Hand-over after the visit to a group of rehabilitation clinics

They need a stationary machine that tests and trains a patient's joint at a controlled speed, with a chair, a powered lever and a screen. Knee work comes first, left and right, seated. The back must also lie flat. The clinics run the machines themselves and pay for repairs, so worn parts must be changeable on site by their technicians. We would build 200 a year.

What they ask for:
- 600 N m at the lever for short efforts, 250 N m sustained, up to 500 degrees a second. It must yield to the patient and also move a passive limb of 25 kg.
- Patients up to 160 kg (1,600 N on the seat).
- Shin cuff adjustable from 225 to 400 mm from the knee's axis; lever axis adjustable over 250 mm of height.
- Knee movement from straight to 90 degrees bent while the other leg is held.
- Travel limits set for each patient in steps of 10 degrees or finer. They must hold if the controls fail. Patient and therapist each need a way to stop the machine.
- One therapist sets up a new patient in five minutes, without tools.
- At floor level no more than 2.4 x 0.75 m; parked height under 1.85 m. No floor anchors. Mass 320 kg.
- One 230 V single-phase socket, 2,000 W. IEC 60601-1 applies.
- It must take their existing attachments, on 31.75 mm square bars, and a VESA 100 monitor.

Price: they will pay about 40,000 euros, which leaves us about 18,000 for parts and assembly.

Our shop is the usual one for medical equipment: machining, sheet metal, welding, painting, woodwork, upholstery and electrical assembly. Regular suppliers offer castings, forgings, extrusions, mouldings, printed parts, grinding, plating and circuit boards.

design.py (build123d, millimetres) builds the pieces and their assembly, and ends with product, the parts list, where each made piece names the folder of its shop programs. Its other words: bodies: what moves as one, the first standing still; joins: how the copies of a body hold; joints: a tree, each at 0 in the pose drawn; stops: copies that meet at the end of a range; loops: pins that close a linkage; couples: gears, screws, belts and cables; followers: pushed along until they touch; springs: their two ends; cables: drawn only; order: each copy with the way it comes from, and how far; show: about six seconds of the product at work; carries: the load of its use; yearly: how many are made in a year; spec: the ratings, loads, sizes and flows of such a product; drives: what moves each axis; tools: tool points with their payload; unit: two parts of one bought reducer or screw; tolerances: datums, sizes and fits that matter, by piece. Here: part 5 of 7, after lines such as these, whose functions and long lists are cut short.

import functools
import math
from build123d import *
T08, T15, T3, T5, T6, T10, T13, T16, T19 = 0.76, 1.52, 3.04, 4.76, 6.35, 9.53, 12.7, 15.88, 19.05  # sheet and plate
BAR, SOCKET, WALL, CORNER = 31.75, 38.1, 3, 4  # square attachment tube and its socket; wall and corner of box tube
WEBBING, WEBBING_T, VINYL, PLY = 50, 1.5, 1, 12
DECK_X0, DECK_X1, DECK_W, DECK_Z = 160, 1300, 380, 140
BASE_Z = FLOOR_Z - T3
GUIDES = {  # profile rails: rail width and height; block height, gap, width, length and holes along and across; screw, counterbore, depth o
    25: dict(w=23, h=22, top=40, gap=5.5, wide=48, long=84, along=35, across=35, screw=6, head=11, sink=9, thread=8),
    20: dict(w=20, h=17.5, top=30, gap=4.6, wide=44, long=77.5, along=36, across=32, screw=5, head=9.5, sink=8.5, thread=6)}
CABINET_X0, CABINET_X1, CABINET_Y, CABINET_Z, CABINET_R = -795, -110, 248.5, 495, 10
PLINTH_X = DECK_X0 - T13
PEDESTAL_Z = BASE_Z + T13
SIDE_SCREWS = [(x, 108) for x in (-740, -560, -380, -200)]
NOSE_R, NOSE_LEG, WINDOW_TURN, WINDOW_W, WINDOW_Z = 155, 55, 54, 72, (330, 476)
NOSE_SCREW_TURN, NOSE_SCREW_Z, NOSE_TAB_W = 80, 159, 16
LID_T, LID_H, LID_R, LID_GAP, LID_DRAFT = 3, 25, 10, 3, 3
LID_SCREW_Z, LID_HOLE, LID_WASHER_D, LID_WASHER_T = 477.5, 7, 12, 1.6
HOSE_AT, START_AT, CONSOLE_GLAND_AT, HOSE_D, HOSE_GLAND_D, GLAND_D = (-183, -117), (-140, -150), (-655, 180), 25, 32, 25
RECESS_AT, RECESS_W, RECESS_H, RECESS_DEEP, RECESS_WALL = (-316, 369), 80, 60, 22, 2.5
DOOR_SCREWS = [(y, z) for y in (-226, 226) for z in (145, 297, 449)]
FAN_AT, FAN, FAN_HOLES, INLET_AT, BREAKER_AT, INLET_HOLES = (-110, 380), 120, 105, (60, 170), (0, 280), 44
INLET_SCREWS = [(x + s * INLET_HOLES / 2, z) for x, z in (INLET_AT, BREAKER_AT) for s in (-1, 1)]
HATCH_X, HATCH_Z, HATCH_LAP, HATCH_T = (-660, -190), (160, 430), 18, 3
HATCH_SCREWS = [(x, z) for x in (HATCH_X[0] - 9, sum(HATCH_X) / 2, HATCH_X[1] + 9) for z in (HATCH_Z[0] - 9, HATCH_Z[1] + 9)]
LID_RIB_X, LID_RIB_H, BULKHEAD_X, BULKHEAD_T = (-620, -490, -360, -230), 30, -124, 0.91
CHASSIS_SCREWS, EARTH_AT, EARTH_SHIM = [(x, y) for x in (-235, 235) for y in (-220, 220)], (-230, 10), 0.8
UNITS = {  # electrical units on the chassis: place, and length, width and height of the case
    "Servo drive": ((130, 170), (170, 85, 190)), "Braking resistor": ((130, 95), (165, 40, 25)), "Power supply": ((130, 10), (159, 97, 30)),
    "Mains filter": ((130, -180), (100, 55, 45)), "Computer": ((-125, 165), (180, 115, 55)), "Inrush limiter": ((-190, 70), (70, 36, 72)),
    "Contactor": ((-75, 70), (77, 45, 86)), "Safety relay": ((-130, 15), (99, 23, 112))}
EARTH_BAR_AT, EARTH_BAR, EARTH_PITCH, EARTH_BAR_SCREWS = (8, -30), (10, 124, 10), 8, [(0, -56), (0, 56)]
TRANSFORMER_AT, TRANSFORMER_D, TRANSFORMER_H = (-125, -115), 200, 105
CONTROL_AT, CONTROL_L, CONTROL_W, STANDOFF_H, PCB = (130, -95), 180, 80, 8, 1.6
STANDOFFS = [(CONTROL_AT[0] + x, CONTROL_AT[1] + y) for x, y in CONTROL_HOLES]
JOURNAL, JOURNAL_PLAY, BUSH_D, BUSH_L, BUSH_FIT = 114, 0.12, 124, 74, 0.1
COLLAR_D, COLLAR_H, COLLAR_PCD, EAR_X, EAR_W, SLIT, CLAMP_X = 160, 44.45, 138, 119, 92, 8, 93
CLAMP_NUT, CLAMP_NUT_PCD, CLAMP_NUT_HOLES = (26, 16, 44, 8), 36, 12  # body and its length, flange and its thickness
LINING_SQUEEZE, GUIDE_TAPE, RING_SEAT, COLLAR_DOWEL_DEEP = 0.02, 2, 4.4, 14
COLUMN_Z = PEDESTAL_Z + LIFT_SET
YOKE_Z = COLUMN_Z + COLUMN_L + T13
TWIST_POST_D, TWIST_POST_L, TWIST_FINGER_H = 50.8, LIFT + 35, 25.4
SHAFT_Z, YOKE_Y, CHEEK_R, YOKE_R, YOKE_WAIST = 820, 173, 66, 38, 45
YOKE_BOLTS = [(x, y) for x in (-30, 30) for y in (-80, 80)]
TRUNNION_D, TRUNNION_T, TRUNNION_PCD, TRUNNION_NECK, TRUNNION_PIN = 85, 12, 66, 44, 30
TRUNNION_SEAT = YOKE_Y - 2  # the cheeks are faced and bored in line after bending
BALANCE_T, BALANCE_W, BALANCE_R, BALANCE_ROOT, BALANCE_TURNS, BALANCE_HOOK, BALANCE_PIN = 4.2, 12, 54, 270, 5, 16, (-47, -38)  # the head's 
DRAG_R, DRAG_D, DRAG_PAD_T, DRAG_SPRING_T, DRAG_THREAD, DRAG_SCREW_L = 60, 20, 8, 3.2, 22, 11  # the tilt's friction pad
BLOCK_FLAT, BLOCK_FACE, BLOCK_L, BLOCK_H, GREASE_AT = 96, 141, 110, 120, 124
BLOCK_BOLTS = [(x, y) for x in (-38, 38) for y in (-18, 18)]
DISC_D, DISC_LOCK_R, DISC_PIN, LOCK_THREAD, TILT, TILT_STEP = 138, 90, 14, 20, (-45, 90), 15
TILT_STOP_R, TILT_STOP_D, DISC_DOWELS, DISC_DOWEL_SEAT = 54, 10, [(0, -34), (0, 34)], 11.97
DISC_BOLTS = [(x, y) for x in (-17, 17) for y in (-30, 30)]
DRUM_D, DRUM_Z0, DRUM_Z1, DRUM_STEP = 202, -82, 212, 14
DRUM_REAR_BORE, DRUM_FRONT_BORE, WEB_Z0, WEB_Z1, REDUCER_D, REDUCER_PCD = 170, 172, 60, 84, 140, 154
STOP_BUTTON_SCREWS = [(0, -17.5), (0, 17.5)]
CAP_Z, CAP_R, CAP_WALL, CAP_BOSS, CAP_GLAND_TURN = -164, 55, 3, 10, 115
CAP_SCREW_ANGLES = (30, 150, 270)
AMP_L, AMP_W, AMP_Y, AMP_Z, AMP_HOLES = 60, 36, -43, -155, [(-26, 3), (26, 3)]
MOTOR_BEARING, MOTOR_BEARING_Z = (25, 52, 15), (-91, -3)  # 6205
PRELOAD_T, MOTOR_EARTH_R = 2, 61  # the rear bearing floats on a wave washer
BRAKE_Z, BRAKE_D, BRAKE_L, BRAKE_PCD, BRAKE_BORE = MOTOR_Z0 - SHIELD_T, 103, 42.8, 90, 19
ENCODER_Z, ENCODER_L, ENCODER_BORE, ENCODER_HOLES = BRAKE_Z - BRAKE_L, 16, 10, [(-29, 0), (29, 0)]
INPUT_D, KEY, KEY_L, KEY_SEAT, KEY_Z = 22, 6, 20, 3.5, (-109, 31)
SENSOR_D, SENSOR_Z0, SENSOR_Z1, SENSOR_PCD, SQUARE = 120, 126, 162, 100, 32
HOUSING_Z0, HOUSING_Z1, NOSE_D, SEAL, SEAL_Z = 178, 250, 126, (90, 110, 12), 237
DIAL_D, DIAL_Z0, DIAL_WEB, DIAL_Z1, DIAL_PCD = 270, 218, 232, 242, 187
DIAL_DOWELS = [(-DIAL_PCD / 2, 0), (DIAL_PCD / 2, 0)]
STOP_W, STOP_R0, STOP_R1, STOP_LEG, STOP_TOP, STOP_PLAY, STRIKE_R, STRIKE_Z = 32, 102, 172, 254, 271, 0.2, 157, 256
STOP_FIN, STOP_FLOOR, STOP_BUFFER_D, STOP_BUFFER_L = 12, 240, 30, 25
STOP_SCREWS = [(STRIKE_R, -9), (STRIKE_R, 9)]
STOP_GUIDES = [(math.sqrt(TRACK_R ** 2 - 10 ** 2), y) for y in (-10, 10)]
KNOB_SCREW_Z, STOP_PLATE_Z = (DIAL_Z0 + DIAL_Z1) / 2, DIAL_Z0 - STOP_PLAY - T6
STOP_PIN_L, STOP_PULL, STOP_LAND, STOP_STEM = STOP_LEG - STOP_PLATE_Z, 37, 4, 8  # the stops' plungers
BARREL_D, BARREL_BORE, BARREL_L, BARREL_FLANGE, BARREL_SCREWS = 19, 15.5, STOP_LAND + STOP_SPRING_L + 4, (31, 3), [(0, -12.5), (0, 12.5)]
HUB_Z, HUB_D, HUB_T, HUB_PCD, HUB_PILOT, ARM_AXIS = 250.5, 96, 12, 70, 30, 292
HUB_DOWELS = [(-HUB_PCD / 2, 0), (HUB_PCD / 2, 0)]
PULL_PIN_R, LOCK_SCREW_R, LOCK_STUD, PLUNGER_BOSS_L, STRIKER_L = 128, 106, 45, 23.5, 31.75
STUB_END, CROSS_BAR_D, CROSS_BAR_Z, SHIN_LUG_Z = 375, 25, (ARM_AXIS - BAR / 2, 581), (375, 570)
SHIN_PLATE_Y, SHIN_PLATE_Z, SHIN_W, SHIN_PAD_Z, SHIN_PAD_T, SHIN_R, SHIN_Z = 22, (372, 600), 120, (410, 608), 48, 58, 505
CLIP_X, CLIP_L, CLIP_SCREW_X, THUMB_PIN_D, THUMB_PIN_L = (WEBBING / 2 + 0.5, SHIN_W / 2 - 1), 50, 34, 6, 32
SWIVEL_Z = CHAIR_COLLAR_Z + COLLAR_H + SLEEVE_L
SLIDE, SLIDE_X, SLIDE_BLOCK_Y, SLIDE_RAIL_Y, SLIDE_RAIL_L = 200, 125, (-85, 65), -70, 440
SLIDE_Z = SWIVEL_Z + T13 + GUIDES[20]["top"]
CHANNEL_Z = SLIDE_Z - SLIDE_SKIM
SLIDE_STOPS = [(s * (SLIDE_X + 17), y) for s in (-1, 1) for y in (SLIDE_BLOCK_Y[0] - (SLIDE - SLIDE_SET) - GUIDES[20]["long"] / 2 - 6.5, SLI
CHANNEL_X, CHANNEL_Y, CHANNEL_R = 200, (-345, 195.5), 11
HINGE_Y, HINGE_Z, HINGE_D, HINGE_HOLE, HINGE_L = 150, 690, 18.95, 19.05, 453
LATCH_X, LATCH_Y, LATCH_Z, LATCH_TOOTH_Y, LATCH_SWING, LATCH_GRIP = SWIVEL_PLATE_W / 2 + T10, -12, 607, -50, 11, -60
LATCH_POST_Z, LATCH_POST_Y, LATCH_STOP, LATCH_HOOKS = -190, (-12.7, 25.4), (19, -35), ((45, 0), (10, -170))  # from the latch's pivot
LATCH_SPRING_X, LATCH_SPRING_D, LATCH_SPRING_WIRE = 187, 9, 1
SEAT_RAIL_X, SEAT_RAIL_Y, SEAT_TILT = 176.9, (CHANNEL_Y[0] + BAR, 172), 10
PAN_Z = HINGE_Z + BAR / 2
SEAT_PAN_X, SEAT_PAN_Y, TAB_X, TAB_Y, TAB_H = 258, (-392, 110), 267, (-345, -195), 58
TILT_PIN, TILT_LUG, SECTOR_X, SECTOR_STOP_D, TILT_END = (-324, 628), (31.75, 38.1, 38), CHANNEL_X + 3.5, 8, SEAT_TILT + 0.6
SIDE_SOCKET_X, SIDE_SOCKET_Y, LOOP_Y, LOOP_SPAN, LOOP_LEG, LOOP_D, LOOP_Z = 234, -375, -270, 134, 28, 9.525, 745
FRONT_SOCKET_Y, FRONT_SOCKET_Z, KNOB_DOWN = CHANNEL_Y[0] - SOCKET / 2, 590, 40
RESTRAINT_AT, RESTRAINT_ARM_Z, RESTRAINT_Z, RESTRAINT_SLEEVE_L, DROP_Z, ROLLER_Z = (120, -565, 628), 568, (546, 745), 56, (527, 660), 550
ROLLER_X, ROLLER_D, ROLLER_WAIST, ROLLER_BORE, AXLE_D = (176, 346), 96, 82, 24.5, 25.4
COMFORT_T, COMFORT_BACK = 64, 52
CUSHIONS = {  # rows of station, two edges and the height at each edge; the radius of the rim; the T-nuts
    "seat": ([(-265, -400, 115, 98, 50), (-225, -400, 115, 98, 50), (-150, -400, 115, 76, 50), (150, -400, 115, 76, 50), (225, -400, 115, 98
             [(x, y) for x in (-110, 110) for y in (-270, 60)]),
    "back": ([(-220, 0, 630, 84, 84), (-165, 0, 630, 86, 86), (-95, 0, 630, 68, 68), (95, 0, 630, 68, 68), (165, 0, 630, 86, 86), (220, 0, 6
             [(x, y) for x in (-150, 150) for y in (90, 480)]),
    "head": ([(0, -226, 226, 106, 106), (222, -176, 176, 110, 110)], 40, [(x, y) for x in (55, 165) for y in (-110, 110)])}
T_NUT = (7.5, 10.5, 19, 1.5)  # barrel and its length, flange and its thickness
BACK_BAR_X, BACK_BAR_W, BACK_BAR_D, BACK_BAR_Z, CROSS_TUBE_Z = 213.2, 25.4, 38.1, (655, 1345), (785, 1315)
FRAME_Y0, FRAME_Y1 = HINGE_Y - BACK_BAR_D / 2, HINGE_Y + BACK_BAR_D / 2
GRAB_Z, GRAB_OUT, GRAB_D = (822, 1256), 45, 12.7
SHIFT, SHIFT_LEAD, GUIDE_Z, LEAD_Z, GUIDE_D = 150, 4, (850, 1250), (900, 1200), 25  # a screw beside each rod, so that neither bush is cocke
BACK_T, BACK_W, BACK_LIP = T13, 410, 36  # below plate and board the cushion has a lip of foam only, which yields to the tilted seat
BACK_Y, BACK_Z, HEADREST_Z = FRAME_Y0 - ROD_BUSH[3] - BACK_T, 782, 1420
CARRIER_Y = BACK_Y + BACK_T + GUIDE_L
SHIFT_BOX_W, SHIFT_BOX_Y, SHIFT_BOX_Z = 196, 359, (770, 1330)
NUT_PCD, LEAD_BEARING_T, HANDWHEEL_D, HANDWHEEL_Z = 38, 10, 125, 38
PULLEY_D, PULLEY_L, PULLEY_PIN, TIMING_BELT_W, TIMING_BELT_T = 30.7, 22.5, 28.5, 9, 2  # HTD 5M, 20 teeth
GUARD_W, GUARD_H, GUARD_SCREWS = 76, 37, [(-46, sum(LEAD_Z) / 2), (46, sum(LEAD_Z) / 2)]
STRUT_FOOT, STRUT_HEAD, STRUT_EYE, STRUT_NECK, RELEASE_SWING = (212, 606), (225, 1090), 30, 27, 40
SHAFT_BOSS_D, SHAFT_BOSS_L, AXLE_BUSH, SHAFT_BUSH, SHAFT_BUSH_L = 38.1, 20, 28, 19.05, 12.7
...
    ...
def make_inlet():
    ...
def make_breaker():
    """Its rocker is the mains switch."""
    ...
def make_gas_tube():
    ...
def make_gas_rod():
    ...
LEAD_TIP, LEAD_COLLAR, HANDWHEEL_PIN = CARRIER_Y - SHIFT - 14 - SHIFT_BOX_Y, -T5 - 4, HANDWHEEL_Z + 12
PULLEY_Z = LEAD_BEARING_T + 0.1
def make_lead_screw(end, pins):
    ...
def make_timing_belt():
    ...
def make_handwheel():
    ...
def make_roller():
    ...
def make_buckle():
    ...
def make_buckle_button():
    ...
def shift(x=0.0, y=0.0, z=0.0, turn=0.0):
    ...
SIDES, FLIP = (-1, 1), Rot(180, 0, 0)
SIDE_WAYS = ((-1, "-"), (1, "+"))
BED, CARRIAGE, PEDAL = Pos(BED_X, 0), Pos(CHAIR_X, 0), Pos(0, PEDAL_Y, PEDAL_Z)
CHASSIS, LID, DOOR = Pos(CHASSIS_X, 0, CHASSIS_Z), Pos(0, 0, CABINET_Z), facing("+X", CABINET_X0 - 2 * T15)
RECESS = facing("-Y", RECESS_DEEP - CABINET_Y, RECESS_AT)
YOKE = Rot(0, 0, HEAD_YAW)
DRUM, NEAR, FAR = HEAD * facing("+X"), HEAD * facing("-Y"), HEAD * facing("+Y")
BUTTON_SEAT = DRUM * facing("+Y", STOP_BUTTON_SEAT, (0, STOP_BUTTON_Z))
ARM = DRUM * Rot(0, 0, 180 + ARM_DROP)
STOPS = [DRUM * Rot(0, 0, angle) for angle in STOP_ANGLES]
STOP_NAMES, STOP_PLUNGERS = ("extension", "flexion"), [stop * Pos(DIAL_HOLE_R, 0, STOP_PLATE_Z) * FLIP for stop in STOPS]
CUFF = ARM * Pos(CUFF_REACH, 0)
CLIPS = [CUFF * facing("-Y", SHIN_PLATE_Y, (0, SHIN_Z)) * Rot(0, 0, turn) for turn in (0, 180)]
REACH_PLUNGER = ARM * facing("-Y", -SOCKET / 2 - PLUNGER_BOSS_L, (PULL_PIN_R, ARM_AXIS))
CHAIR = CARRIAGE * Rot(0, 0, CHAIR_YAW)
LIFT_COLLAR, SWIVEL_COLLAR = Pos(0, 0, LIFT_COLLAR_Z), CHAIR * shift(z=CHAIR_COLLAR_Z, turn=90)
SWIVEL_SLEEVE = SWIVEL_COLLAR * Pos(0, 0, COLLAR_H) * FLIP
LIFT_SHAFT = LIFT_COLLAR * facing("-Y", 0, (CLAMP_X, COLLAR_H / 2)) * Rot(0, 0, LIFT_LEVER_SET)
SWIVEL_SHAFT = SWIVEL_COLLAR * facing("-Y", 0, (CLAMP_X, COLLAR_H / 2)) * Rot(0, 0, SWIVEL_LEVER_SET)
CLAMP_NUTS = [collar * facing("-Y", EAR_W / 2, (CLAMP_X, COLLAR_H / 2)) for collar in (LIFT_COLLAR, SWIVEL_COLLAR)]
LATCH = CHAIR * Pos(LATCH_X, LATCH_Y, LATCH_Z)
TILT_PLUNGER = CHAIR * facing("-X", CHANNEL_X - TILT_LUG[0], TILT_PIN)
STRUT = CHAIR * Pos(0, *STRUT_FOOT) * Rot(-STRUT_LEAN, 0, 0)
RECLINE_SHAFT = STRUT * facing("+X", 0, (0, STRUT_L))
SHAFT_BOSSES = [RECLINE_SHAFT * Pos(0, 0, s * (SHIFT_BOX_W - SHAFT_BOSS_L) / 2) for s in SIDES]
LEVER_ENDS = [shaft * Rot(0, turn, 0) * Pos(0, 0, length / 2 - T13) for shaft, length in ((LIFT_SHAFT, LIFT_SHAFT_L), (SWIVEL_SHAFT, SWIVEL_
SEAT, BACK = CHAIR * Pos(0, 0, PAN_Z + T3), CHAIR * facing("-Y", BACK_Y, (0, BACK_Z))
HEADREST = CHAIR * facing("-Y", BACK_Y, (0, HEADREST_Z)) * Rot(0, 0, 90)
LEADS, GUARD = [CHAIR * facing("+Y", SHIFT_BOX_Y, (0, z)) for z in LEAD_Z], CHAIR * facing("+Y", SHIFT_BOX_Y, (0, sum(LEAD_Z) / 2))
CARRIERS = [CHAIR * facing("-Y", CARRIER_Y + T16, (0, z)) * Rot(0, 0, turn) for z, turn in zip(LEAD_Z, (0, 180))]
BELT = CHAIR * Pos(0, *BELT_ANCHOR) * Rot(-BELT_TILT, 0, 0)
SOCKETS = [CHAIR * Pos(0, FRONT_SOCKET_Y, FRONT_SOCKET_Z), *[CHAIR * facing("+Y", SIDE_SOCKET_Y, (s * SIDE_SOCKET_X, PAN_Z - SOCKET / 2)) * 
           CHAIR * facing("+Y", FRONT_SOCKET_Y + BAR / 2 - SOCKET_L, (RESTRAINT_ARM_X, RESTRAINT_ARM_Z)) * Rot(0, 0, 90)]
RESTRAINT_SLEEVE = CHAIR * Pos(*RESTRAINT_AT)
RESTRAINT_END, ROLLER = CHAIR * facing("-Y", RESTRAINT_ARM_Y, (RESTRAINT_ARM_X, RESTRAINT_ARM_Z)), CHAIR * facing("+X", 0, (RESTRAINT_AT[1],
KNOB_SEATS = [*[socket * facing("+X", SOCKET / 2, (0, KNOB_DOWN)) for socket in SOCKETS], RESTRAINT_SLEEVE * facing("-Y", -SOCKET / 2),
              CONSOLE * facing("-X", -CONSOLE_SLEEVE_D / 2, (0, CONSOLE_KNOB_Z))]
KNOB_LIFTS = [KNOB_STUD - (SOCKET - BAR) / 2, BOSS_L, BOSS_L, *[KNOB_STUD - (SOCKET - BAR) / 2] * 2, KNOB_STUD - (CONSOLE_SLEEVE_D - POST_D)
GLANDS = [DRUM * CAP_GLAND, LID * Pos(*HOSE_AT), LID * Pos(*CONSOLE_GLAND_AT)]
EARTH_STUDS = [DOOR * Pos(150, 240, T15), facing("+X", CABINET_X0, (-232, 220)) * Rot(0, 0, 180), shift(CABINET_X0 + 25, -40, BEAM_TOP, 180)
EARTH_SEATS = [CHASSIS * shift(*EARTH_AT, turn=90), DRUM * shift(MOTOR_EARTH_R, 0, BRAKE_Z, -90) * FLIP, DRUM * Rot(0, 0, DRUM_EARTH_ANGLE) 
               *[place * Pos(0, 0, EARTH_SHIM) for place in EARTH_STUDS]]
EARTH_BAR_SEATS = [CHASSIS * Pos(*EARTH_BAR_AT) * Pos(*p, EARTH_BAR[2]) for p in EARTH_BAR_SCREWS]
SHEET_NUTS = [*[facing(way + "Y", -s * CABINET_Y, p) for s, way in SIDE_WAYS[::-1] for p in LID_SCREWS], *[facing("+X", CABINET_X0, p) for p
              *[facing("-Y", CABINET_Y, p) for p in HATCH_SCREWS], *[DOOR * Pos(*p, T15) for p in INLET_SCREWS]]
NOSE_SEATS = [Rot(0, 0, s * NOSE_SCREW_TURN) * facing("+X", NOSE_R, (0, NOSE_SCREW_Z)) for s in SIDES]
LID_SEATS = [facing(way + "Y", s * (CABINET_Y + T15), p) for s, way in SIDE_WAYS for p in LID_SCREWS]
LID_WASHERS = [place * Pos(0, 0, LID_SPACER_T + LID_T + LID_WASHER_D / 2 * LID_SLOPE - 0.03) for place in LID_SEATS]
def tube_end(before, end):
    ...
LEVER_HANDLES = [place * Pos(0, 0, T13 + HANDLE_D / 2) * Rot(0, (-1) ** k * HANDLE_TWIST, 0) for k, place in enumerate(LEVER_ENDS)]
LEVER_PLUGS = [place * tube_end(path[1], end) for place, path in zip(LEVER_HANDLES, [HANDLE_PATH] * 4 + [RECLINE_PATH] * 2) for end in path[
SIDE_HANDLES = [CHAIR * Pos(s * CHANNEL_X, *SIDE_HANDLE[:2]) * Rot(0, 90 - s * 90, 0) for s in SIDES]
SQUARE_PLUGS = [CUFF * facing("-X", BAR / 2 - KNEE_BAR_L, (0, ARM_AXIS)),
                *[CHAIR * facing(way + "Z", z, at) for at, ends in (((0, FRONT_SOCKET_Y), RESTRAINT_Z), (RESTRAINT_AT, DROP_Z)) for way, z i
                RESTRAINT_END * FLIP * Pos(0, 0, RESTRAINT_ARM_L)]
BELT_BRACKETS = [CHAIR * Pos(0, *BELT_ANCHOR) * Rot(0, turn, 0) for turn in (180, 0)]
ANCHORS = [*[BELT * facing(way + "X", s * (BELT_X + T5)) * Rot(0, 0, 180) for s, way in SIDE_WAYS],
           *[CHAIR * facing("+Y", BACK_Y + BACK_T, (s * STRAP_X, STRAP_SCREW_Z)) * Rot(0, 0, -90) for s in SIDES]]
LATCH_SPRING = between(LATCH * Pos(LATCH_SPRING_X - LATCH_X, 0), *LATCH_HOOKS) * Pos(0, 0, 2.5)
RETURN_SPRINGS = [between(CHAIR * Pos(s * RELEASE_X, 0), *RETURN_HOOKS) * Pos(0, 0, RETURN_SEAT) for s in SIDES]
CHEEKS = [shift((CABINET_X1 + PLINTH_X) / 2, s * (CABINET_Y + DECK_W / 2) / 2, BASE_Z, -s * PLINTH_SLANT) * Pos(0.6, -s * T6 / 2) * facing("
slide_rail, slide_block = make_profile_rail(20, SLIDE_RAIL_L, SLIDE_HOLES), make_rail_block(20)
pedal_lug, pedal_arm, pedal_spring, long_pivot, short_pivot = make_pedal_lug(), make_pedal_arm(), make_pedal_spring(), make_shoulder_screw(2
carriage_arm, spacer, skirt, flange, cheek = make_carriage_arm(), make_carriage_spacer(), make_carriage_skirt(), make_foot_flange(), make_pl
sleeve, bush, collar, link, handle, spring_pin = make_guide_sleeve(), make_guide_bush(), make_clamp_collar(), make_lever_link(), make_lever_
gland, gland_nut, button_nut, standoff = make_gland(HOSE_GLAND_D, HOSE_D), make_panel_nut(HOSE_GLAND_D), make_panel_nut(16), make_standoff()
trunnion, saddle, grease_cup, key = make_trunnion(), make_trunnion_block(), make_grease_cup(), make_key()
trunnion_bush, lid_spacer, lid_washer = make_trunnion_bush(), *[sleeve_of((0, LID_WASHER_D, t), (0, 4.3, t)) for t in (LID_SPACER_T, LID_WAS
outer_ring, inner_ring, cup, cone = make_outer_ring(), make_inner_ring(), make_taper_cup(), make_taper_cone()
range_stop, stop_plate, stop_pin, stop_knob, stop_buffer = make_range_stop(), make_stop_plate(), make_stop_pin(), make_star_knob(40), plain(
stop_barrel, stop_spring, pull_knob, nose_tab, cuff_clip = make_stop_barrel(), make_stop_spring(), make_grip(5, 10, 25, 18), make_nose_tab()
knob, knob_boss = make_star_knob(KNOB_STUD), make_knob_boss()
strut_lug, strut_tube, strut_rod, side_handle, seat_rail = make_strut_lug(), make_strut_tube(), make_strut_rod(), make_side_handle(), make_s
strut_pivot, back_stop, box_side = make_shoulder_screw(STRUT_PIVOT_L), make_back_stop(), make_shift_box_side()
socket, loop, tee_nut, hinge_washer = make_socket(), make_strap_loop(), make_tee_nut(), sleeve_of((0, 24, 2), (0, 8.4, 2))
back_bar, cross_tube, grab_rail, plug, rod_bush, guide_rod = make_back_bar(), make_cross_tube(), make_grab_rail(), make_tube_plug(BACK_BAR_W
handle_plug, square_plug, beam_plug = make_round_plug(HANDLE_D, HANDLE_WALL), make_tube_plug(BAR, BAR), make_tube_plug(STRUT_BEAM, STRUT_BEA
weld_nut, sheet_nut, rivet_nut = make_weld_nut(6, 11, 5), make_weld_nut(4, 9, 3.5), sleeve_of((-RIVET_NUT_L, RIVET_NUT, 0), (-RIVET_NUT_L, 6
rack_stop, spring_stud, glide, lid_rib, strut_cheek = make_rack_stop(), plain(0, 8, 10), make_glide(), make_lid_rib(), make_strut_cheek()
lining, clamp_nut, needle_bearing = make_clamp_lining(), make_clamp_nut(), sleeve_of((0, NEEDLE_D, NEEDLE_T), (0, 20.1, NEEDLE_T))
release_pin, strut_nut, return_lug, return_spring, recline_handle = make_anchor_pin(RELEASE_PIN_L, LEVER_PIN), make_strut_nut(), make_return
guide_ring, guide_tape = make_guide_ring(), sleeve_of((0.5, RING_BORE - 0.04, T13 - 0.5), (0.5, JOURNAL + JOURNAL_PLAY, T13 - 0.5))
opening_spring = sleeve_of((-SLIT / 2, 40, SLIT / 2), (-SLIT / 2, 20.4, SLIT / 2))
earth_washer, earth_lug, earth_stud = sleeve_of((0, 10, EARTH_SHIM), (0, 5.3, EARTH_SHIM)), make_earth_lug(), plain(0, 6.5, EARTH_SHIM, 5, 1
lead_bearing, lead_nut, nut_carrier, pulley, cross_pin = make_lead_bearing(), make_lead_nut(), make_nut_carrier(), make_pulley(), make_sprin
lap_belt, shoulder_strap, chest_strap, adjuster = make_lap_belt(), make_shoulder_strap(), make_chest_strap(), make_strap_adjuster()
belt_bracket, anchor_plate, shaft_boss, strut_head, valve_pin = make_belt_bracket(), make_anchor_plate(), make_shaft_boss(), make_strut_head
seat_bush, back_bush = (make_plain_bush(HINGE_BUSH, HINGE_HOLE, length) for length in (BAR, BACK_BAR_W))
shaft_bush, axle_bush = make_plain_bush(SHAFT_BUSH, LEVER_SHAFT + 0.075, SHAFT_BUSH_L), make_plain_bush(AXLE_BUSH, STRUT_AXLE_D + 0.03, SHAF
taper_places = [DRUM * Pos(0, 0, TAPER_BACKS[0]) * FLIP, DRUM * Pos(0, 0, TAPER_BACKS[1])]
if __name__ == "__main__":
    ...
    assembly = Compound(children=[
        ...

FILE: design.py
        CARRIAGE * Pos(0, 0, SWIVEL_Z + T13 + 0.3) * make_keeper(),  # Keeper-1
        CARRIAGE * Pos(0, 0, SWIVEL_Z + T13 + 0.3 + T5) * standard("Keeper screw"),  # Keeper screw-1

        Pos(CABINET_X0, -CABINET_Y, BASE_Z) * make_near_beam(),  # Near beam-1
        Pos(CABINET_X0, CABINET_Y, BASE_Z) * make_far_beam(),  # Far beam-1
        Pos(CABINET_X0, 0, BASE_Z) * make_cross_beam(),  # Cross beam-1
        Pos(0, 0, BASE_Z) * make_plinth_floor(),  # Plinth floor-1
        *[place * cheek for place in CHEEKS],  # Plinth cheek
        facing("+X", PLINTH_X, (0, BASE_Z)) * make_plinth_front(),  # Plinth front-1
        Pos(0, 0, DECK_Z - T3) * make_plinth_top(),  # Plinth top-1
        Pos(0, 0, PEDESTAL_Z) * flange,  # Pedestal flange-1
        *[Pos(*p, PEDESTAL_Z + T13) * standard("Pedestal bolt") for p in FLANGE_BOLTS],  # Pedestal bolt
        Pos(0, 0, PEDESTAL_Z) * make_pedestal(),  # Pedestal-1
        *[place * sleeve for place in (LIFT_COLLAR, SWIVEL_SLEEVE)],  # Guide sleeve
        *[place * Pos(0, 0, -BUSH_L) * bush for place in (LIFT_COLLAR, SWIVEL_SLEEVE)],  # Guide bush
        *[place * collar for place in (LIFT_COLLAR, SWIVEL_COLLAR)],  # Clamp collar
        *[place * Pos(0, 0, COLLAR_H / 2) * Rot(turn, 0, 0) * lining for place in (LIFT_COLLAR, SWIVEL_COLLAR) for turn in (0, 180)],  # Clamp lining
        *[place * opening_spring for place in (LIFT_SHAFT, SWIVEL_SHAFT)],  # Opening spring
        *[place * Pos(*p, 0.5 - COLLAR_DOWEL_DEEP) * make_pin(8, 70) for place in (LIFT_COLLAR, SWIVEL_SLEEVE) for p in COLLAR_DOWELS],  # Collar dowel
        *[place * Pos(0, 0, COLLAR_H) * guide_ring for place in (LIFT_COLLAR, SWIVEL_SLEEVE)],  # Guide ring
        *[place * Pos(0, 0, COLLAR_H) * guide_tape for place in (LIFT_COLLAR, SWIVEL_SLEEVE)],  # Guide tape
        *[place * Pos(0, 0, EAR_W / 2) * needle_bearing for place in (LIFT_SHAFT, SWIVEL_SHAFT)],  # Needle bearing
        *[place * clamp_nut for place in CLAMP_NUTS],  # Clamp nut
        *[place * Pos(*p, -CLAMP_NUT[3]) * FLIP * standard("Clamp nut screw") for place in CLAMP_NUTS for p in CLAMP_NUT_SCREWS],  # Clamp nut screw
        *[LIFT_COLLAR * Pos(*p, COLLAR_H + RING_SEAT) * standard("Lift collar screw") for p in COLLAR_BOLTS],  # Lift collar screw
        LIFT_SHAFT * make_lift_clamp_screw(),  # Lift clamp screw-1
        *[place * link for place in LEVER_ENDS],  # Lever link
        *[place * handle for place in LEVER_HANDLES[:4]],  # Lever handle
        *[place * recline_handle for place in LEVER_HANDLES[4:]],  # Recline handle
        *[place * handle_plug for place in LEVER_PLUGS],  # Lever plug
        *[place * facing("+X", 0, (0, T13 / 2)) * spring_pin for place in LEVER_ENDS],  # Lever pin
        Pos(0, 0, PEDESTAL_Z) * make_twist_post(),  # Twist post-1
        shift(z=PEDESTAL_Z + TWIST_POST_L, turn=180) * make_twist_finger(),  # Twist finger-1
        Pos(0, 0, PEDESTAL_Z) * make_gas_tube(),  # Gas spring tube-1
        Pos(0, 0, COLUMN_Z) * make_gas_rod(),  # Gas spring rod-1
        CHASSIS * Pos(0, 0, -T5) * make_chassis(),  # Chassis-1
        *[CHASSIS * Pos(*p) * standard("Chassis screw") for p in CHASSIS_SCREWS],  # Chassis screw
        CHASSIS * Pos(*EARTH_BAR_AT) * make_earth_bar(),  # Earth bar-1
        *[place * Pos(0, 0, EARTH_SHIM) * standard("Earth bar screw") for place in EARTH_BAR_SEATS],  # Earth bar screw
        *[place * earth_washer for place in EARTH_SEATS + EARTH_BAR_SEATS],  # Earth washer
        *[place * Pos(0, 0, EARTH_SHIM) * earth_lug for place in EARTH_SEATS],  # Earth lug
        *[place * Pos(0, 0, 2 * EARTH_SHIM) * standard("Earth screw") for place in EARTH_SEATS[:3]],  # Earth screw
        *[place * earth_stud for place in EARTH_STUDS],  # Earth stud
        *[place * Pos(0, 0, 2 * EARTH_SHIM) * standard("Earth nut") for place in EARTH_SEATS[3:]],  # Earth nut
        CHASSIS * Pos(*UNITS["Servo drive"][0]) * make_unit("Servo drive"),  # Servo drive-1
        CHASSIS * Pos(*UNITS["Braking resistor"][0]) * make_unit("Braking resistor"),  # Braking resistor-1
        CHASSIS * Pos(*UNITS["Power supply"][0]) * make_unit("Power supply"),  # Power supply-1
        CHASSIS * Pos(*UNITS["Mains filter"][0]) * make_unit("Mains filter"),  # Mains filter-1
        CHASSIS * Pos(*UNITS["Computer"][0]) * make_unit("Computer"),  # Computer-1
        CHASSIS * Pos(*UNITS["Inrush limiter"][0]) * make_unit("Inrush limiter"),  # Inrush limiter-1
        CHASSIS * Pos(*UNITS["Contactor"][0]) * make_unit("Contactor"),  # Contactor-1
        CHASSIS * Pos(*UNITS["Safety relay"][0]) * make_unit("Safety relay"),  # Safety relay-1
        CHASSIS * Pos(*TRANSFORMER_AT) * make_transformer(),  # Transformer-1
        *[CHASSIS * Pos(*p, 2) * standard("Unit screw") for p in UNIT_SCREWS + grid(150, 150, TRANSFORMER_AT)],  # Unit screw
        *[CHASSIS * Pos(*p) * standoff for p in STANDOFFS],  # Standoff
        CHASSIS * Pos(*CONTROL_AT, STANDOFF_H) * make_control_board(),  # Control board-1
        *[CHASSIS * Pos(*p, STANDOFF_H + PCB) * standard("Board screw") for p in STANDOFFS],  # Board screw
        Pos() * make_near_side(),  # Near side-1
        Pos() * make_far_side(),  # Far side-1
        Pos(0, 0, DECK_Z) * make_nose(),  # Nose-1
        *[place * Pos(0, 0, math.sqrt((NOSE_R - T15) ** 2 - NOSE_TAB_W ** 2 / 4) - NOSE_R) * nose_tab for place in NOSE_SEATS],  # Nose tab
        *[place * standard("Nose screw") for place in NOSE_SEATS],  # Nose screw
        *[facing("+X", x, (0, CABINET_Z - LID_T)) * lid_rib for x in LID_RIB_X],  # Lid rib
        Pos(BULKHEAD_X, 0) * make_bulkhead(),  # Bulkhead-1
        *[place * sheet_nut for place in SHEET_NUTS],  # Sheet nut
        facing("-Y", CABINET_Y + T15 + HATCH_T) * make_hatch(),  # Hatch-1
        *[facing("+Y", CABINET_Y + T15 + HATCH_T, p) * standard("Hatch screw") for p in HATCH_SCREWS],  # Hatch screw
        *[facing(way + "Y", s * (CABINET_Y + T15), p) * standard("Side screw") for s, way in SIDE_WAYS for p in SIDE_SCREWS],  # Side screw
        facing("+Y", -CABINET_Y, RECESS_AT) * make_switch_recess(),  # Switch recess-1
        RECESS * make_push_button(28),  # Power switch-1
        LID * Pos(*START_AT) * make_push_button(36),  # Start button-1
        *[place * button_nut for place in (RECESS * Pos(0, 0, -RECESS_WALL), LID * Pos(*START_AT, -LID_T), BUTTON_SEAT)],  # Button nut
        LID * Pos(0, 0, -LID_H) * make_lid(),  # Lid-1
        *[place * lid_spacer for place in LID_SEATS],  # Lid spacer
        *[place * lid_washer for place in LID_WASHERS],  # Lid washer
        *[place * Pos(0, 0, LID_WASHER_T) * standard("Lid screw") for place in LID_WASHERS],  # Lid screw
        LID * make_swivel_scale(),  # Swivel scale-1
        *[place * gland for place in GLANDS[:2]],  # Hose gland
        GLANDS[2] * make_gland(GLAND_D, 20),  # Console gland-1
        GLANDS[2] * Pos(0, 0, -LID_T) * make_panel_nut(GLAND_D),  # Console gland nut-1
        *[place * Pos(0, 0, -wall) * gland_nut for place, wall in zip(GLANDS, (CAP_BOSS, LID_T))],  # Gland nut
        DOOR * make_door(),  # Door-1
        *[DOOR * Pos(*p) * FLIP * standard("Door screw") for p in DOOR_SCREWS],  # Door screw
        DOOR * Pos(*FAN_AT, T15) * make_fan(),  # Fan-1
        *[DOOR * Pos(*p) * FLIP * standard("Fan screw") for p in grid(FAN_HOLES, FAN_HOLES, FAN_AT)],  # Fan screw
        DOOR * Pos(*INLET_AT) * FLIP * make_inlet(),  # Mains inlet-1
        DOOR * Pos(*BREAKER_AT) * FLIP * make_breaker(),  # Breaker-1
        *[DOOR * Pos(*p, -3) * FLIP * standard("Inlet screw") for p in INLET_SCREWS],  # Inlet screw

        YOKE * Pos(0, 0, COLUMN_Z) * make_lift_column(),  # Lift column-1
        YOKE * Pos(0, 0, COLUMN_Z) * make_twist_strip(),  # Twist strip-1
        YOKE * Pos(0, 0, YOKE_Z - T13) * make_column_cap(),  # Column cap-1
        YOKE * Pos(0, 0, YOKE_Z) * standard("Gas spring nut"),  # Gas spring nut-1
        YOKE * Pos(0, 0, YOKE_Z) * make_yoke(),  # Yoke-1
        *[YOKE * Pos(*p, YOKE_Z + T19) * standard("Yoke bolt") for p in YOKE_BOLTS],  # Yoke bolt
        *[side * trunnion for side in (NEAR, FAR)],  # Trunnion
        *[side * Pos(*p, TRUNNION_SEAT + TRUNNION_T - 6.5) * standard("Trunnion screw") for side in (NEAR, FAR) for p in TRUNNION_BOLTS],  # Trunnion screw
        FAR * Pos(0, -TILT_STOP_R, YOKE_Y - 30) * make_pin(TILT_STOP_D, 30),  # Tilt stop-1
        FAR * Pos(0, DRAG_R, DRAG_Z) * plain(-DRAG_PAD_T, DRAG_D, 0),  # Drag pad-1
        FAR * Pos(0, DRAG_R, DRAG_Z) * sleeve_of((0, DRAG_D, DRAG_SPRING_T), (0, 10.2, DRAG_SPRING_T)),  # Drag spring-1
        FAR * Pos(0, DRAG_R, DRAG_Z + DRAG_SPRING_T) * make_drag_screw(),  # Drag screw-1
        NEAR * make_balance_spring(),  # Balance spring-1

        NEAR * Pos(*BALANCE_PIN, BLOCK_FACE - 17.5) * standard("Balance pin"),  # Balance pin-1
        FAR * Pos(0, DISC_LOCK_R) * make_tilt_lock_screw(),  # Tilt lock screw-1
        FAR * facing("+X", -40, (DISC_LOCK_R, TOMMY_AT)) * make_pin(8, 80),  # Tommy bar-1
        DRUM * make_drum(),  # Drum-1
        *[side * saddle for side in (NEAR, FAR)],  # Trunnion block
        *[side * Pos(*p, BLOCK_FLAT + 24) * standard("Saddle bolt") for side in (NEAR, FAR) for p in BLOCK_BOLTS],  # Saddle bolt
        *[side * Pos(0, 0, BLOCK_FACE) * trunnion_bush for side in (NEAR, FAR)],  # Trunnion bush
        *[side * facing("+X", BLOCK_L / 2, (0, GREASE_AT)) * grease_cup for side in (NEAR, FAR)],  # Grease cup
        FAR * Pos(0, 0, BLOCK_FACE) * make_lock_disc(),  # Lock disc-1
        *[FAR * Pos(*p, BLOCK_FACE + T10) * standard("Disc screw") for p in DISC_BOLTS],  # Disc screw
        *[FAR * Pos(*p, BLOCK_FACE - 14.5) * make_pin(12, 24) for p in DISC_DOWELS],  # Disc dowel
        BUTTON_SEAT * make_button_plate(),  # Button plate-1
        BUTTON_SEAT * Pos(0, 0, T3) * make_stop_button(),  # Stop button-1
        *[BUTTON_SEAT * Pos(*p, T3) * standard("Button screw") for p in STOP_BUTTON_SCREWS],  # Button screw
        DRUM * make_rear_cap(),  # Rear cap-1
        *[DRUM * Rot(0, 0, angle) * facing("+X", DRUM_D / 2, (0, CAP_SCREW_Z)) * standard("Cap screw") for angle in CAP_SCREW_ANGLES],  # Cap screw
        DRUM * Pos(0, AMP_Y, AMP_Z) * make_amplifier_board(),  # Amplifier board-1
        *[DRUM * Pos(x, AMP_Y + y, AMP_Z + PCB) * standard("Amplifier screw") for x, y in AMP_HOLES],  # Amplifier screw
        DRUM * make_motor_case(),  # Motor case-1
        *[DRUM * Pos(*p, MOTOR_BOLT_Z) * FLIP * standard("Motor bolt") for p in MOTOR_BOLTS],  # Motor bolt
        DRUM * make_stator(),  # Stator-1
        DRUM * make_rotor(),  # Rotor-1
        DRUM * make_rotor_shaft(),  # Rotor shaft-1
        *[DRUM * facing("+X", d / 2 - KEY_SEAT, (0, z)) * Rot(0, 0, 90) * key for z, d in zip(KEY_Z, (BRAKE_BORE, INPUT_D))],  # Key
        *[DRUM * Pos(0, 0, z) * outer_ring for z in MOTOR_BEARING_Z],  # Motor bearing outer
        *[DRUM * Pos(0, 0, z) * inner_ring for z in MOTOR_BEARING_Z],  # Motor bearing inner
        DRUM * Pos(0, 0, MOTOR_BEARING_Z[0]) * sleeve_of((-PRELOAD_T, MOTOR_BEARING[1] - 0.5, 0), (-PRELOAD_T, 44, 0)),  # Preload washer-1
        DRUM * make_end_shield(),  # End shield-1
        *[DRUM * Pos(*p, BRAKE_Z) * FLIP * standard("Shield screw") for p in SHIELD_BOLTS],  # Shield screw
        DRUM * make_brake(),  # Brake-1
        DRUM * make_brake_disc(),  # Brake disc-1
        *[DRUM * Pos(*p, ENCODER_Z) * FLIP * standard("Brake screw") for p in BRAKE_BOLTS],  # Brake screw
        DRUM * make_encoder(),  # Encoder-1
        DRUM * make_encoder_hub(),  # Encoder hub-1
        *[DRUM * Pos(*p, ENCODER_Z - 1) * FLIP * standard("Encoder screw") for p in ENCODER_HOLES],  # Encoder screw
        DRUM * make_reducer(),  # Reducer-1
        DRUM * make_reducer_input(),  # Reducer input-1
        DRUM * make_limiter_hub(),  # Limiter hub-1
        DRUM * make_limiter_sleeve(),  # Limiter sleeve-1
        ARM * make_reducer_output(),  # Reducer output-1
        *[DRUM * Pos(*p, WEB_Z1 + REDUCER_FLANGE_T) * standard("Reducer bolt") for p in REDUCER_BOLTS],  # Reducer bolt
        ARM * make_torque_sensor(),  # Torque sensor-1
        *[ARM * Pos(*p, SENSOR_SEAT) * standard("Sensor bolt") for p in SENSOR_BOLTS],  # Sensor bolt
        ARM * Pos(SENSOR_PCD / 2, 0, SENSOR_Z0 - 8.5) * standard("Sensor dowel"),  # Sensor dowel-1
        ARM * make_slip_ring(),  # Slip ring-1
        DRUM * make_brush_block(),  # Brush block-1
        *[DRUM * Pos(*p, SLIP_RING_Z[1]) * standard("Brush screw") for p in BRUSH_SCREWS],  # Brush screw
        ARM * make_magnet_ring(),  # Magnet ring-1
        DRUM * make_read_head(),  # Read head-1
        *[DRUM * Pos(*p, HOUSING_Z0 - 10) * FLIP * standard("Read head screw") for p in READ_HEAD_SCREWS],  # Read head screw
        DRUM * make_bearing_housing(),  # Bearing housing-1
        *[place * cup for place in taper_places],  # Output bearing cup
        *[place * cone for place in taper_places],  # Output bearing cone
        DRUM * Pos(0, 0, SEAL_Z) * make_shaft_seal(),  # Shaft seal-1
        ARM * make_output_shaft(),  # Output shaft-1
        ARM * Pos(0, 0, NUT_Z) * make_slotted_nut(),  # Bearing nut-1
        DRUM * make_dial(),  # Dial-1
        *[DRUM * Pos(*p, DRUM_Z1 - 15) * standard("Dial dowel") for p in DIAL_DOWELS],  # Dial dowel
        *[DRUM * Pos(*p, DIAL_Z1) * standard("Dial screw") for p in DIAL_BOLTS],  # Dial screw
        *[stop * range_stop for stop in STOPS],  # Range stop
        *[stop * Pos(0, 0, STOP_PLATE_Z) * stop_plate for stop in STOPS],  # Stop plate
        *[stop * Pos(*p, STOP_PLATE_Z) * FLIP * standard("Stop screw") for stop in STOPS for p in STOP_SCREWS],  # Stop screw
        *[stop * Pos(*p, STOP_LEG - 15.7) * make_pin(5, 16) for stop in STOPS for p in STOP_GUIDES],  # Stop guide
        *[stop * facing(way + "Y", s * STOP_FIN / 2, (STRIKE_R, STRIKE_Z)) * stop_buffer for stop, (s, way) in zip(STOPS, SIDE_WAYS[::-1])],  # Stop buffer
        *[stop * facing("+X", DIAL_D / 2 - 2 + 40, (0, KNOB_SCREW_Z)) * stop_knob for stop in STOPS],  # Stop knob
        *[place * stop_pin for place in STOP_PLUNGERS],  # Stop pin
        *[place * Pos(0, 0, STOP_LAND) * stop_spring for place in STOP_PLUNGERS],  # Stop spring
        *[place * stop_barrel for place in STOP_PLUNGERS],  # Stop barrel
        *[place * Pos(*p, BARREL_FLANGE[1]) * standard("Barrel screw") for place in STOP_PLUNGERS for p in BARREL_SCREWS],  # Barrel screw
        *[place * Pos(0, 0, BARREL_L + 0.5) * pull_knob for place in STOP_PLUNGERS],  # Pull knob

        ARM * Pos(0, 0, HUB_Z) * make_arm_hub(),  # Arm hub-1
        *[ARM * Pos(*p, HUB_Z - 10.5) * standard("Hub dowel") for p in HUB_DOWELS],  # Hub dowel
        *[ARM * Pos(*p, HUB_Z + HUB_T) * standard("Hub screw") for p in HUB_BOLTS],  # Hub screw
        ARM * Pos(0, 0, ARM_AXIS) * make_arm_socket(),  # Arm socket-1
        ARM * Pos(STRIKE_R, 0, ARM_AXIS - SOCKET / 2) * make_striker(),  # Striker-1
        REACH_PLUNGER * Pos(0, 0, -PLUNGER_BOSS_L) * make_plunger_boss(),  # Plunger boss-1
        REACH_PLUNGER * make_plunger_body(),  # Index plunger-1
        REACH_PLUNGER * make_plunger_pin(),  # Index pin-1
        ARM * Pos(LOCK_SCREW_R, 0, ARM_AXIS + SOCKET / 2) * make_lock_boss(),  # Lock boss-1
        ARM * Pos(LOCK_SCREW_R, 0, ARM_AXIS + BAR / 2 + LOCK_STUD) * make_grip(10, LOCK_STUD, 32, 24),  # Lock screw-1
        CUFF * Pos(0, 0, ARM_AXIS) * make_knee_bar(),  # Knee bar-1
        CUFF * Pos(0, 0, CROSS_BAR_Z[0]) * make_knee_stub(),  # Knee stub-1
        CUFF * Pos(0, 0, CROSS_BAR_Z[0]) * make_cross_bar(),  # Cross bar-1
        CUFF * sleeve_of((SHIN_LUG_Z[1] + T10, 34, CROSS_BAR_Z[1]), (SHIN_LUG_Z[1] + T10, 25.8, CROSS_BAR_Z[1])),  # Wave washer-1
        CUFF * Pos(0, 0, CROSS_BAR_Z[1]) * sleeve_of((0, 34, 3), (0, 11, 3)),  # Shin washer-1
        CUFF * Pos(0, 0, CROSS_BAR_Z[1] + 3) * standard("Shin screw"),  # Shin screw-1
        CUFF * Pos(0, 0, SHIN_LUG_Z[0]) * make_shin_collar(),  # Shin collar-1
        CUFF * Pos(0, 0, SHIN_LUG_Z[0]) * THUMB_PIN * make_pin(THUMB_PIN_D, THUMB_PIN_L),  # Thumb pin-1
        CUFF * Pos(0, 0, SHIN_LUG_Z[1]) * make_shin_lug(),  # Shin lug-1
        *[place * cuff_clip for place in CLIPS],  # Cuff clip
        *[place * Pos(CLIP_SCREW_X, 0, T3) * standard("Clip screw") for place in CLIPS],  # Clip screw
        CUFF * facing("+Y", SHIN_PLATE_Y, (0, SHIN_PLATE_Z[1])) * make_shin_plate(),  # Shin plate-1
        CUFF * Pos(0, SHIN_PLATE_Y + T6, SHIN_Z) * make_shin_pad(),  # Shin pad-1
        CUFF * Pos(0, SHIN_PLATE_Y, SHIN_Z) * make_cuff(),  # Cuff-1
        *[place * square_plug for place in SQUARE_PLUGS],  # Square plug

        CHAIR * Pos(0, 0, SWIVEL_Z) * make_swivel_plate(),  # Swivel plate-1
        *[SWIVEL_SLEEVE * Pos(*p, COLLAR_H + RING_SEAT) * standard("Swivel collar screw") for p in COLLAR_BOLTS],  # Swivel collar screw
        SWIVEL_SHAFT * make_swivel_clamp_screw(),  # Swivel clamp screw-1
        *[CHAIR * shift(*p, SLIDE_Z, 90) * FLIP * slide_block for p in SLIDE_BLOCKS],  # Slide block
        *[CHAIR * Pos(*p, SWIVEL_Z) * FLIP * standard("Slide block screw") for p in SLIDE_BLOCK_HOLES],  # Slide block screw
        LATCH * make_latch_post(),  # Latch post-1
        LATCH * Pos(0.2, 0) * make_slide_latch(),  # Slide latch-1
        LATCH * facing("+X") * short_pivot,  # Latch pivot-1
        LATCH * facing("+X", -T10, LATCH_STOP) * make_pin(6, 20),  # Latch stop-1
        LATCH * facing("+X", T10 + 0.2, (0, LATCH_GRIP)) * make_grip(8, 9, 20, 50),  # Latch grip-1
        LATCH * facing("+X", LATCH_SPRING_X + 5 - LATCH_X, LATCH_HOOKS[0]) * make_anchor_pin(22),  # Latch anchor-1
        LATCH * facing("+X", LATCH_SPRING_X + 5 - LATCH_X, LATCH_HOOKS[1]) * make_anchor_pin(32),  # Post anchor-1
        LATCH_SPRING * make_latch_spring(),  # Latch spring-1
        CHAIR * Pos(0, 0, CHANNEL_Z) * make_seat_channel(),  # Seat channel-1
        *[CHAIR * shift(s * SLIDE_X, SLIDE_RAIL_Y, SLIDE_Z, 90) * FLIP * slide_rail for s in SIDES],  # Slide rail
        *[CHAIR * Pos(*p, SLIDE_Z - GUIDES[20]["h"] + GUIDES[20]["sink"]) * FLIP * standard("Slide rail screw") for p in SLIDE_RAIL_HOLES],  # Slide rail screw
        *[CHAIR * Pos(*p, CHANNEL_Z) * FLIP * standard("Slide stop") for p in SLIDE_STOPS],  # Slide stop
        *[CHAIR * Pos(*p, CHANNEL_Z + T6) * standard("Slide stop nut") for p in SLIDE_STOPS],  # Slide stop nut
        CHAIR * Pos(0, STRUT_BEAM_Y, CHANNEL_Z - STRUT_BEAM / 2) * make_strut_beam(),  # Strut beam-1
        *[CHAIR * facing(way + "X", s * STRUT_BEAM_L / 2, (STRUT_BEAM_Y, CHANNEL_Z - STRUT_BEAM / 2)) * beam_plug for s, way in SIDE_WAYS],  # Beam plug
        *[CHAIR * facing("+X", s * (STRUT_X + STRUT_PIVOT_L - STRUT_EYE / 2 - T10 / 2 - 0.1) - T10 / 2, STRUT_FOOT) * strut_cheek for s in SIDES],  # Strut cheek
        CHAIR * Pos(LATCH_X + 0.2, 0, CHANNEL_Z) * make_notch_strip(),  # Notch strip-1
        *[CHAIR * facing("+X", x, STRUT_FOOT) * strut_lug for x in (STRUT_EYE / 2 - STRUT_X, STRUT_X - STRUT_EYE / 2 - T10)],  # Strut lug
        *[CHAIR * facing(way + "X", s * (STRUT_X - STRUT_EYE / 2), STRUT_FOOT) * strut_pivot for s, way in SIDE_WAYS],  # Strut pivot
        CHAIR * Pos(CHANNEL_X, TILT_PIN[0], CHANNEL_Z) * make_tilt_lug(),  # Tilt lug-1
        TILT_PLUNGER * make_index_plunger_body(),  # Seat index plunger-1
        TILT_PLUNGER * make_index_plunger_plunger(),  # Seat index pin-1
        *[place * side_handle for place in SIDE_HANDLES],  # Side handle
        *[place * tube_end(*SIDE_HANDLE_PATH[1:]) * handle_plug for place in SIDE_HANDLES],  # Handle plug
        *[CHAIR * Pos(s * (CHANNEL_X + BACK_BAR_W / 2), FRAME_Y1, HINGE_Z - BACK_BAR_D / 2) * back_stop for s in SIDES],  # Back stop
        CHAIR * facing("+X", 0, (HINGE_Y, HINGE_Z)) * make_hinge_rod(),  # Hinge rod-1
        *[CHAIR * facing(way + "X", s * HINGE_L / 2, (HINGE_Y, HINGE_Z)) * hinge_washer for s, way in SIDE_WAYS],  # Hinge washer
        *[CHAIR * facing(way + "X", s * (HINGE_L / 2 + 2), (HINGE_Y, HINGE_Z)) * standard("Hinge screw") for s, way in SIDE_WAYS],  # Hinge screw
        *[CHAIR * Pos(s * SEAT_RAIL_X, HINGE_Y, HINGE_Z) * seat_rail for s in SIDES],  # Seat rail
        *[CHAIR * facing("+X", s * SEAT_RAIL_X, (HINGE_Y, HINGE_Z)) * seat_bush for s in SIDES],  # Seat bush
        CHAIR * Pos(0, CHANNEL_Y[0] + BAR / 2, HINGE_Z) * make_seat_front_tube(),  # Seat front tube-1
        CHAIR * Pos(0, 0, PAN_Z) * make_seat_pan(),  # Seat pan-1
        CHAIR * facing("+X", SECTOR_X, TILT_PIN) * make_tilt_sector(),  # Tilt sector-1
        CHAIR * facing("-X", SECTOR_X + T6, TILT_STOP) * make_pin(SECTOR_STOP_D, 20),  # Sector stop-1
        *[place * socket for place in SOCKETS],  # Socket
        *[place * knob_boss for place in KNOB_SEATS],  # Knob boss
        *[place * Pos(0, 0, lift) * knob for place, lift in zip(KNOB_SEATS, KNOB_LIFTS)],  # Knob
        *[place * loop for place in (SEAT * Pos(0, LOOP_Y), *[CHAIR * Pos(s * (TAB_X + T3), LOOP_Y, LOOP_Z) * Rot(0, s * 90, 0) for s in SIDES])],  # Strap loop
        SEAT * make_seat_board(),  # Seat board-1
        SEAT * make_seat_foam(),  # Seat foam-1
        SEAT * make_seat_cover(),  # Seat cover-1
        *[place * Pos(*p, PLY - T_NUT[3]) * tee_nut for place, name in ((SEAT, "seat"), (BACK, "back"), (HEADREST, "head")) for p in CUSHIONS[name][2]],  # Tee nut
        *[SEAT * Pos(*p, -T3) * FLIP * standard("Seat screw") for p in CUSHIONS["seat"][2]],  # Seat screw
        CHAIR * Pos(0, LOOP_Y, CENTRE_LOOP_Z) * make_thigh_strap(),  # Thigh strap-1
        CHAIR * Pos(0, FRONT_SOCKET_Y, RESTRAINT_Z[0]) * make_restraint_post(),  # Restraint post-1
        RESTRAINT_END * FLIP * make_restraint_arm(),  # Restraint arm-1
        RESTRAINT_END * make_restraint_link(),  # Restraint link-1
        RESTRAINT_SLEEVE * make_restraint_sleeve(),  # Restraint sleeve-1
        CHAIR * Pos(*RESTRAINT_AT[:2], ROLLER_Z) * make_drop_tube(),  # Drop tube-1
        ROLLER * Pos(0, 0, RESTRAINT_AT[0] + BAR / 2) * make_roller_axle(),  # Roller axle-1
        ROLLER * Pos(0, 0, ROLLER_X[0]) * make_roller(),  # Roller-1
        ROLLER * Pos(0, 0, ROLLER_X[1]) * make_round_plug(AXLE_D, WALL),  # Axle plug-1
        CHAIR * facing("-Y", RESTRAINT_AT[1] + COMFORT_BACK, (ROLLER_X[0], ROLLER_Z)) * make_comfort_pad(),  # Comfort pad-1

        *[CHAIR * Pos(s * BACK_BAR_X, HINGE_Y, HINGE_Z) * back_bar for s in SIDES],  # Back bar
        *[CHAIR * facing("+X", s * BACK_BAR_X, (HINGE_Y, HINGE_Z)) * back_bush for s in SIDES],  # Back bush
        *[CHAIR * Pos(s * BACK_BAR_X, HINGE_Y, BACK_BAR_Z[1]) * plug for s in SIDES],  # Tube plug
        *[CHAIR * Pos(0, HINGE_Y, z) * cross_tube for z in CROSS_TUBE_Z],  # Cross tube
        *[CHAIR * shift(s * (BACK_BAR_X + BACK_BAR_W / 2), HINGE_Y, GRAB_Z[0], 90 - s * 90) * grab_rail for s in SIDES],  # Grab rail
        CHAIR * facing("-Y", FRAME_Y0 + T6, (0, CROSS_TUBE_Z[0] + BACK_BAR_D / 2)) * make_guide_plate(),  # Guide plate-1
        *[CHAIR * facing("+Y", FRAME_Y0, (0, z)) * rod_bush for z in GUIDE_Z],  # Rod bush
        *[CHAIR * facing("-Y", FRAME_Y0 - 2.9, p) * standard("Rod bush screw") for p in ROD_BUSH_SCREWS],  # Rod bush screw
        CHAIR * Pos(0, SHIFT_BOX_Y, SHIFT_BOX_Z[0]) * make_shift_box(),  # Shift box-1
        *[CHAIR * facing("+X", s * (SHIFT_BOX_W - T3) / 2) * box_side for s in SIDES],  # Shift box side
        *[place * shaft_boss for place in SHAFT_BOSSES],  # Shaft boss
        *[place * axle_bush for place in SHAFT_BOSSES],  # Axle bush
        *[CHAIR * facing("+X", s * RELEASE_X, (FRAME_Y1, CROSS_TUBE_Z[1])) * return_lug for s in SIDES],  # Return lug
        *[place * return_spring for place in RETURN_SPRINGS],  # Return spring
        *[CHAIR * facing("-Y", SHIFT_BOX_Y - T5, p) * weld_nut for p in LEAD_BEARING_SCREWS],  # Weld nut
        *[place * lead_bearing for place in LEADS],  # Lead bearing
        *[CHAIR * facing("+Y", SHIFT_BOX_Y + LEAD_BEARING_T, p) * standard("Lead bearing screw") for p in LEAD_BEARING_SCREWS],  # Lead bearing screw
        LEADS[0] * make_lead_screw(HANDWHEEL_PIN + 12, (PULLEY_PIN, HANDWHEEL_PIN)),  # Lead screw-1
        LEADS[1] * make_lead_screw(PULLEY_Z + PULLEY_L, (PULLEY_PIN,)),  # Upper screw-1
        *[place * pulley for place in LEADS],  # Pulley
        *[place * facing("+X", 0, (0, PULLEY_PIN)) * cross_pin for place in LEADS],  # Pulley pin
        GUARD * make_timing_belt(),  # Timing belt-1
        GUARD * make_belt_guard(),  # Belt guard-1
        *[GUARD * Pos(x, 0, T15) * standard("Guard screw") for x, _ in GUARD_SCREWS],  # Guard screw
        LEADS[0] * make_handwheel(),  # Handwheel-1
        LEADS[0] * facing("+X", 0, (0, HANDWHEEL_PIN)) * cross_pin,  # Handwheel pin-1
        *[STRUT * Pos(s * STRUT_X, 0) * strut_tube for s in SIDES],  # Strut tube

        *[STRUT * Pos(s * STRUT_X, 0, STRUT_L) * strut_rod for s in SIDES],  # Strut rod
        *[STRUT * Pos(s * STRUT_X, 0, STRUT_L) * valve_pin for s in SIDES],  # Valve pin
        *[STRUT * Pos(s * STRUT_X, 0, STRUT_L) * strut_head for s in SIDES],  # Strut head
        *[STRUT * Pos(s * STRUT_X, 0, STRUT_L - STRUT_NECK) * strut_nut for s in SIDES],  # Strut nut
        RECLINE_SHAFT * make_strut_axle(),  # Strut axle-1
        *[RECLINE_SHAFT * Pos(0, 0, s * (STRUT_AXLE_L - SHAFT_BUSH_L) / 2) * shaft_bush for s in SIDES],  # Shaft bush
        RECLINE_SHAFT * make_recline_shaft(),  # Recline shaft-1
        *[RECLINE_SHAFT * Rot(0, 0, -RELEASE_SWING / 2) * facing("-X", -RELEASE_ARM - 5, p) * release_pin for p in RELEASE_PINS],  # Release pin
        BACK * make_back_plate(),  # Back plate-1
        *[CHAIR * facing("+Y", BACK_Y + BACK_T, (0, z)) * guide_rod for z in GUIDE_Z],  # Guide rod
        *[CHAIR * facing("-Y", BACK_Y, (0, z)) * standard("Guide screw") for z in GUIDE_Z],  # Guide screw
        *[place * nut_carrier for place in CARRIERS],  # Nut carrier
        *[CHAIR * facing("+Y", CARRIER_Y + T16, (0, z)) * standard("Carrier screw") for z in GUIDE_Z],  # Carrier screw
        *[CHAIR * facing("+Y", CARRIER_Y, (0, z)) * lead_nut for z in LEAD_Z],  # Lead nut
        *[place * Pos(*p, T16 + 10) * standard("Lead nut screw") for place in CARRIERS for p in NUT_SCREWS],  # Lead nut screw
        BACK * make_back_board(),  # Back board-1
        BACK * make_back_foam(),  # Back foam-1
        BACK * make_back_cover(),  # Back cover-1
        HEADREST * make_headrest_board(),  # Headrest board-1
        HEADREST * make_headrest_foam(),  # Headrest foam-1
        HEADREST * make_headrest_cover(),  # Headrest cover-1
        *[BACK * Pos(*p, -BACK_T) * FLIP * standard("Cushion screw") for p in CUSHIONS["back"][2] + HEADREST_SCREWS],  # Cushion screw
        *[BELT * Rot(0, turn, 0) * lap_belt for turn in (180, 0)],  # Lap belt
        BELT * facing("-Y", -BELT_REACH) * make_buckle(),  # Buckle-1
        BELT * facing("-Y", -BELT_REACH) * make_buckle_button(),  # Buckle button-1
        *[CHAIR * Pos(s * STRAP_X, BACK_Y, STRAP_Z) * shoulder_strap for s in SIDES],  # Shoulder strap
        *[CHAIR * Pos(s * STRAP_X, BACK_Y, STRAP_Z) * chest_strap for s in SIDES],  # Chest strap
        *[place * belt_bracket for place in BELT_BRACKETS],  # Belt bracket
        *[place * anchor_plate for place in ANCHORS],  # Anchor plate
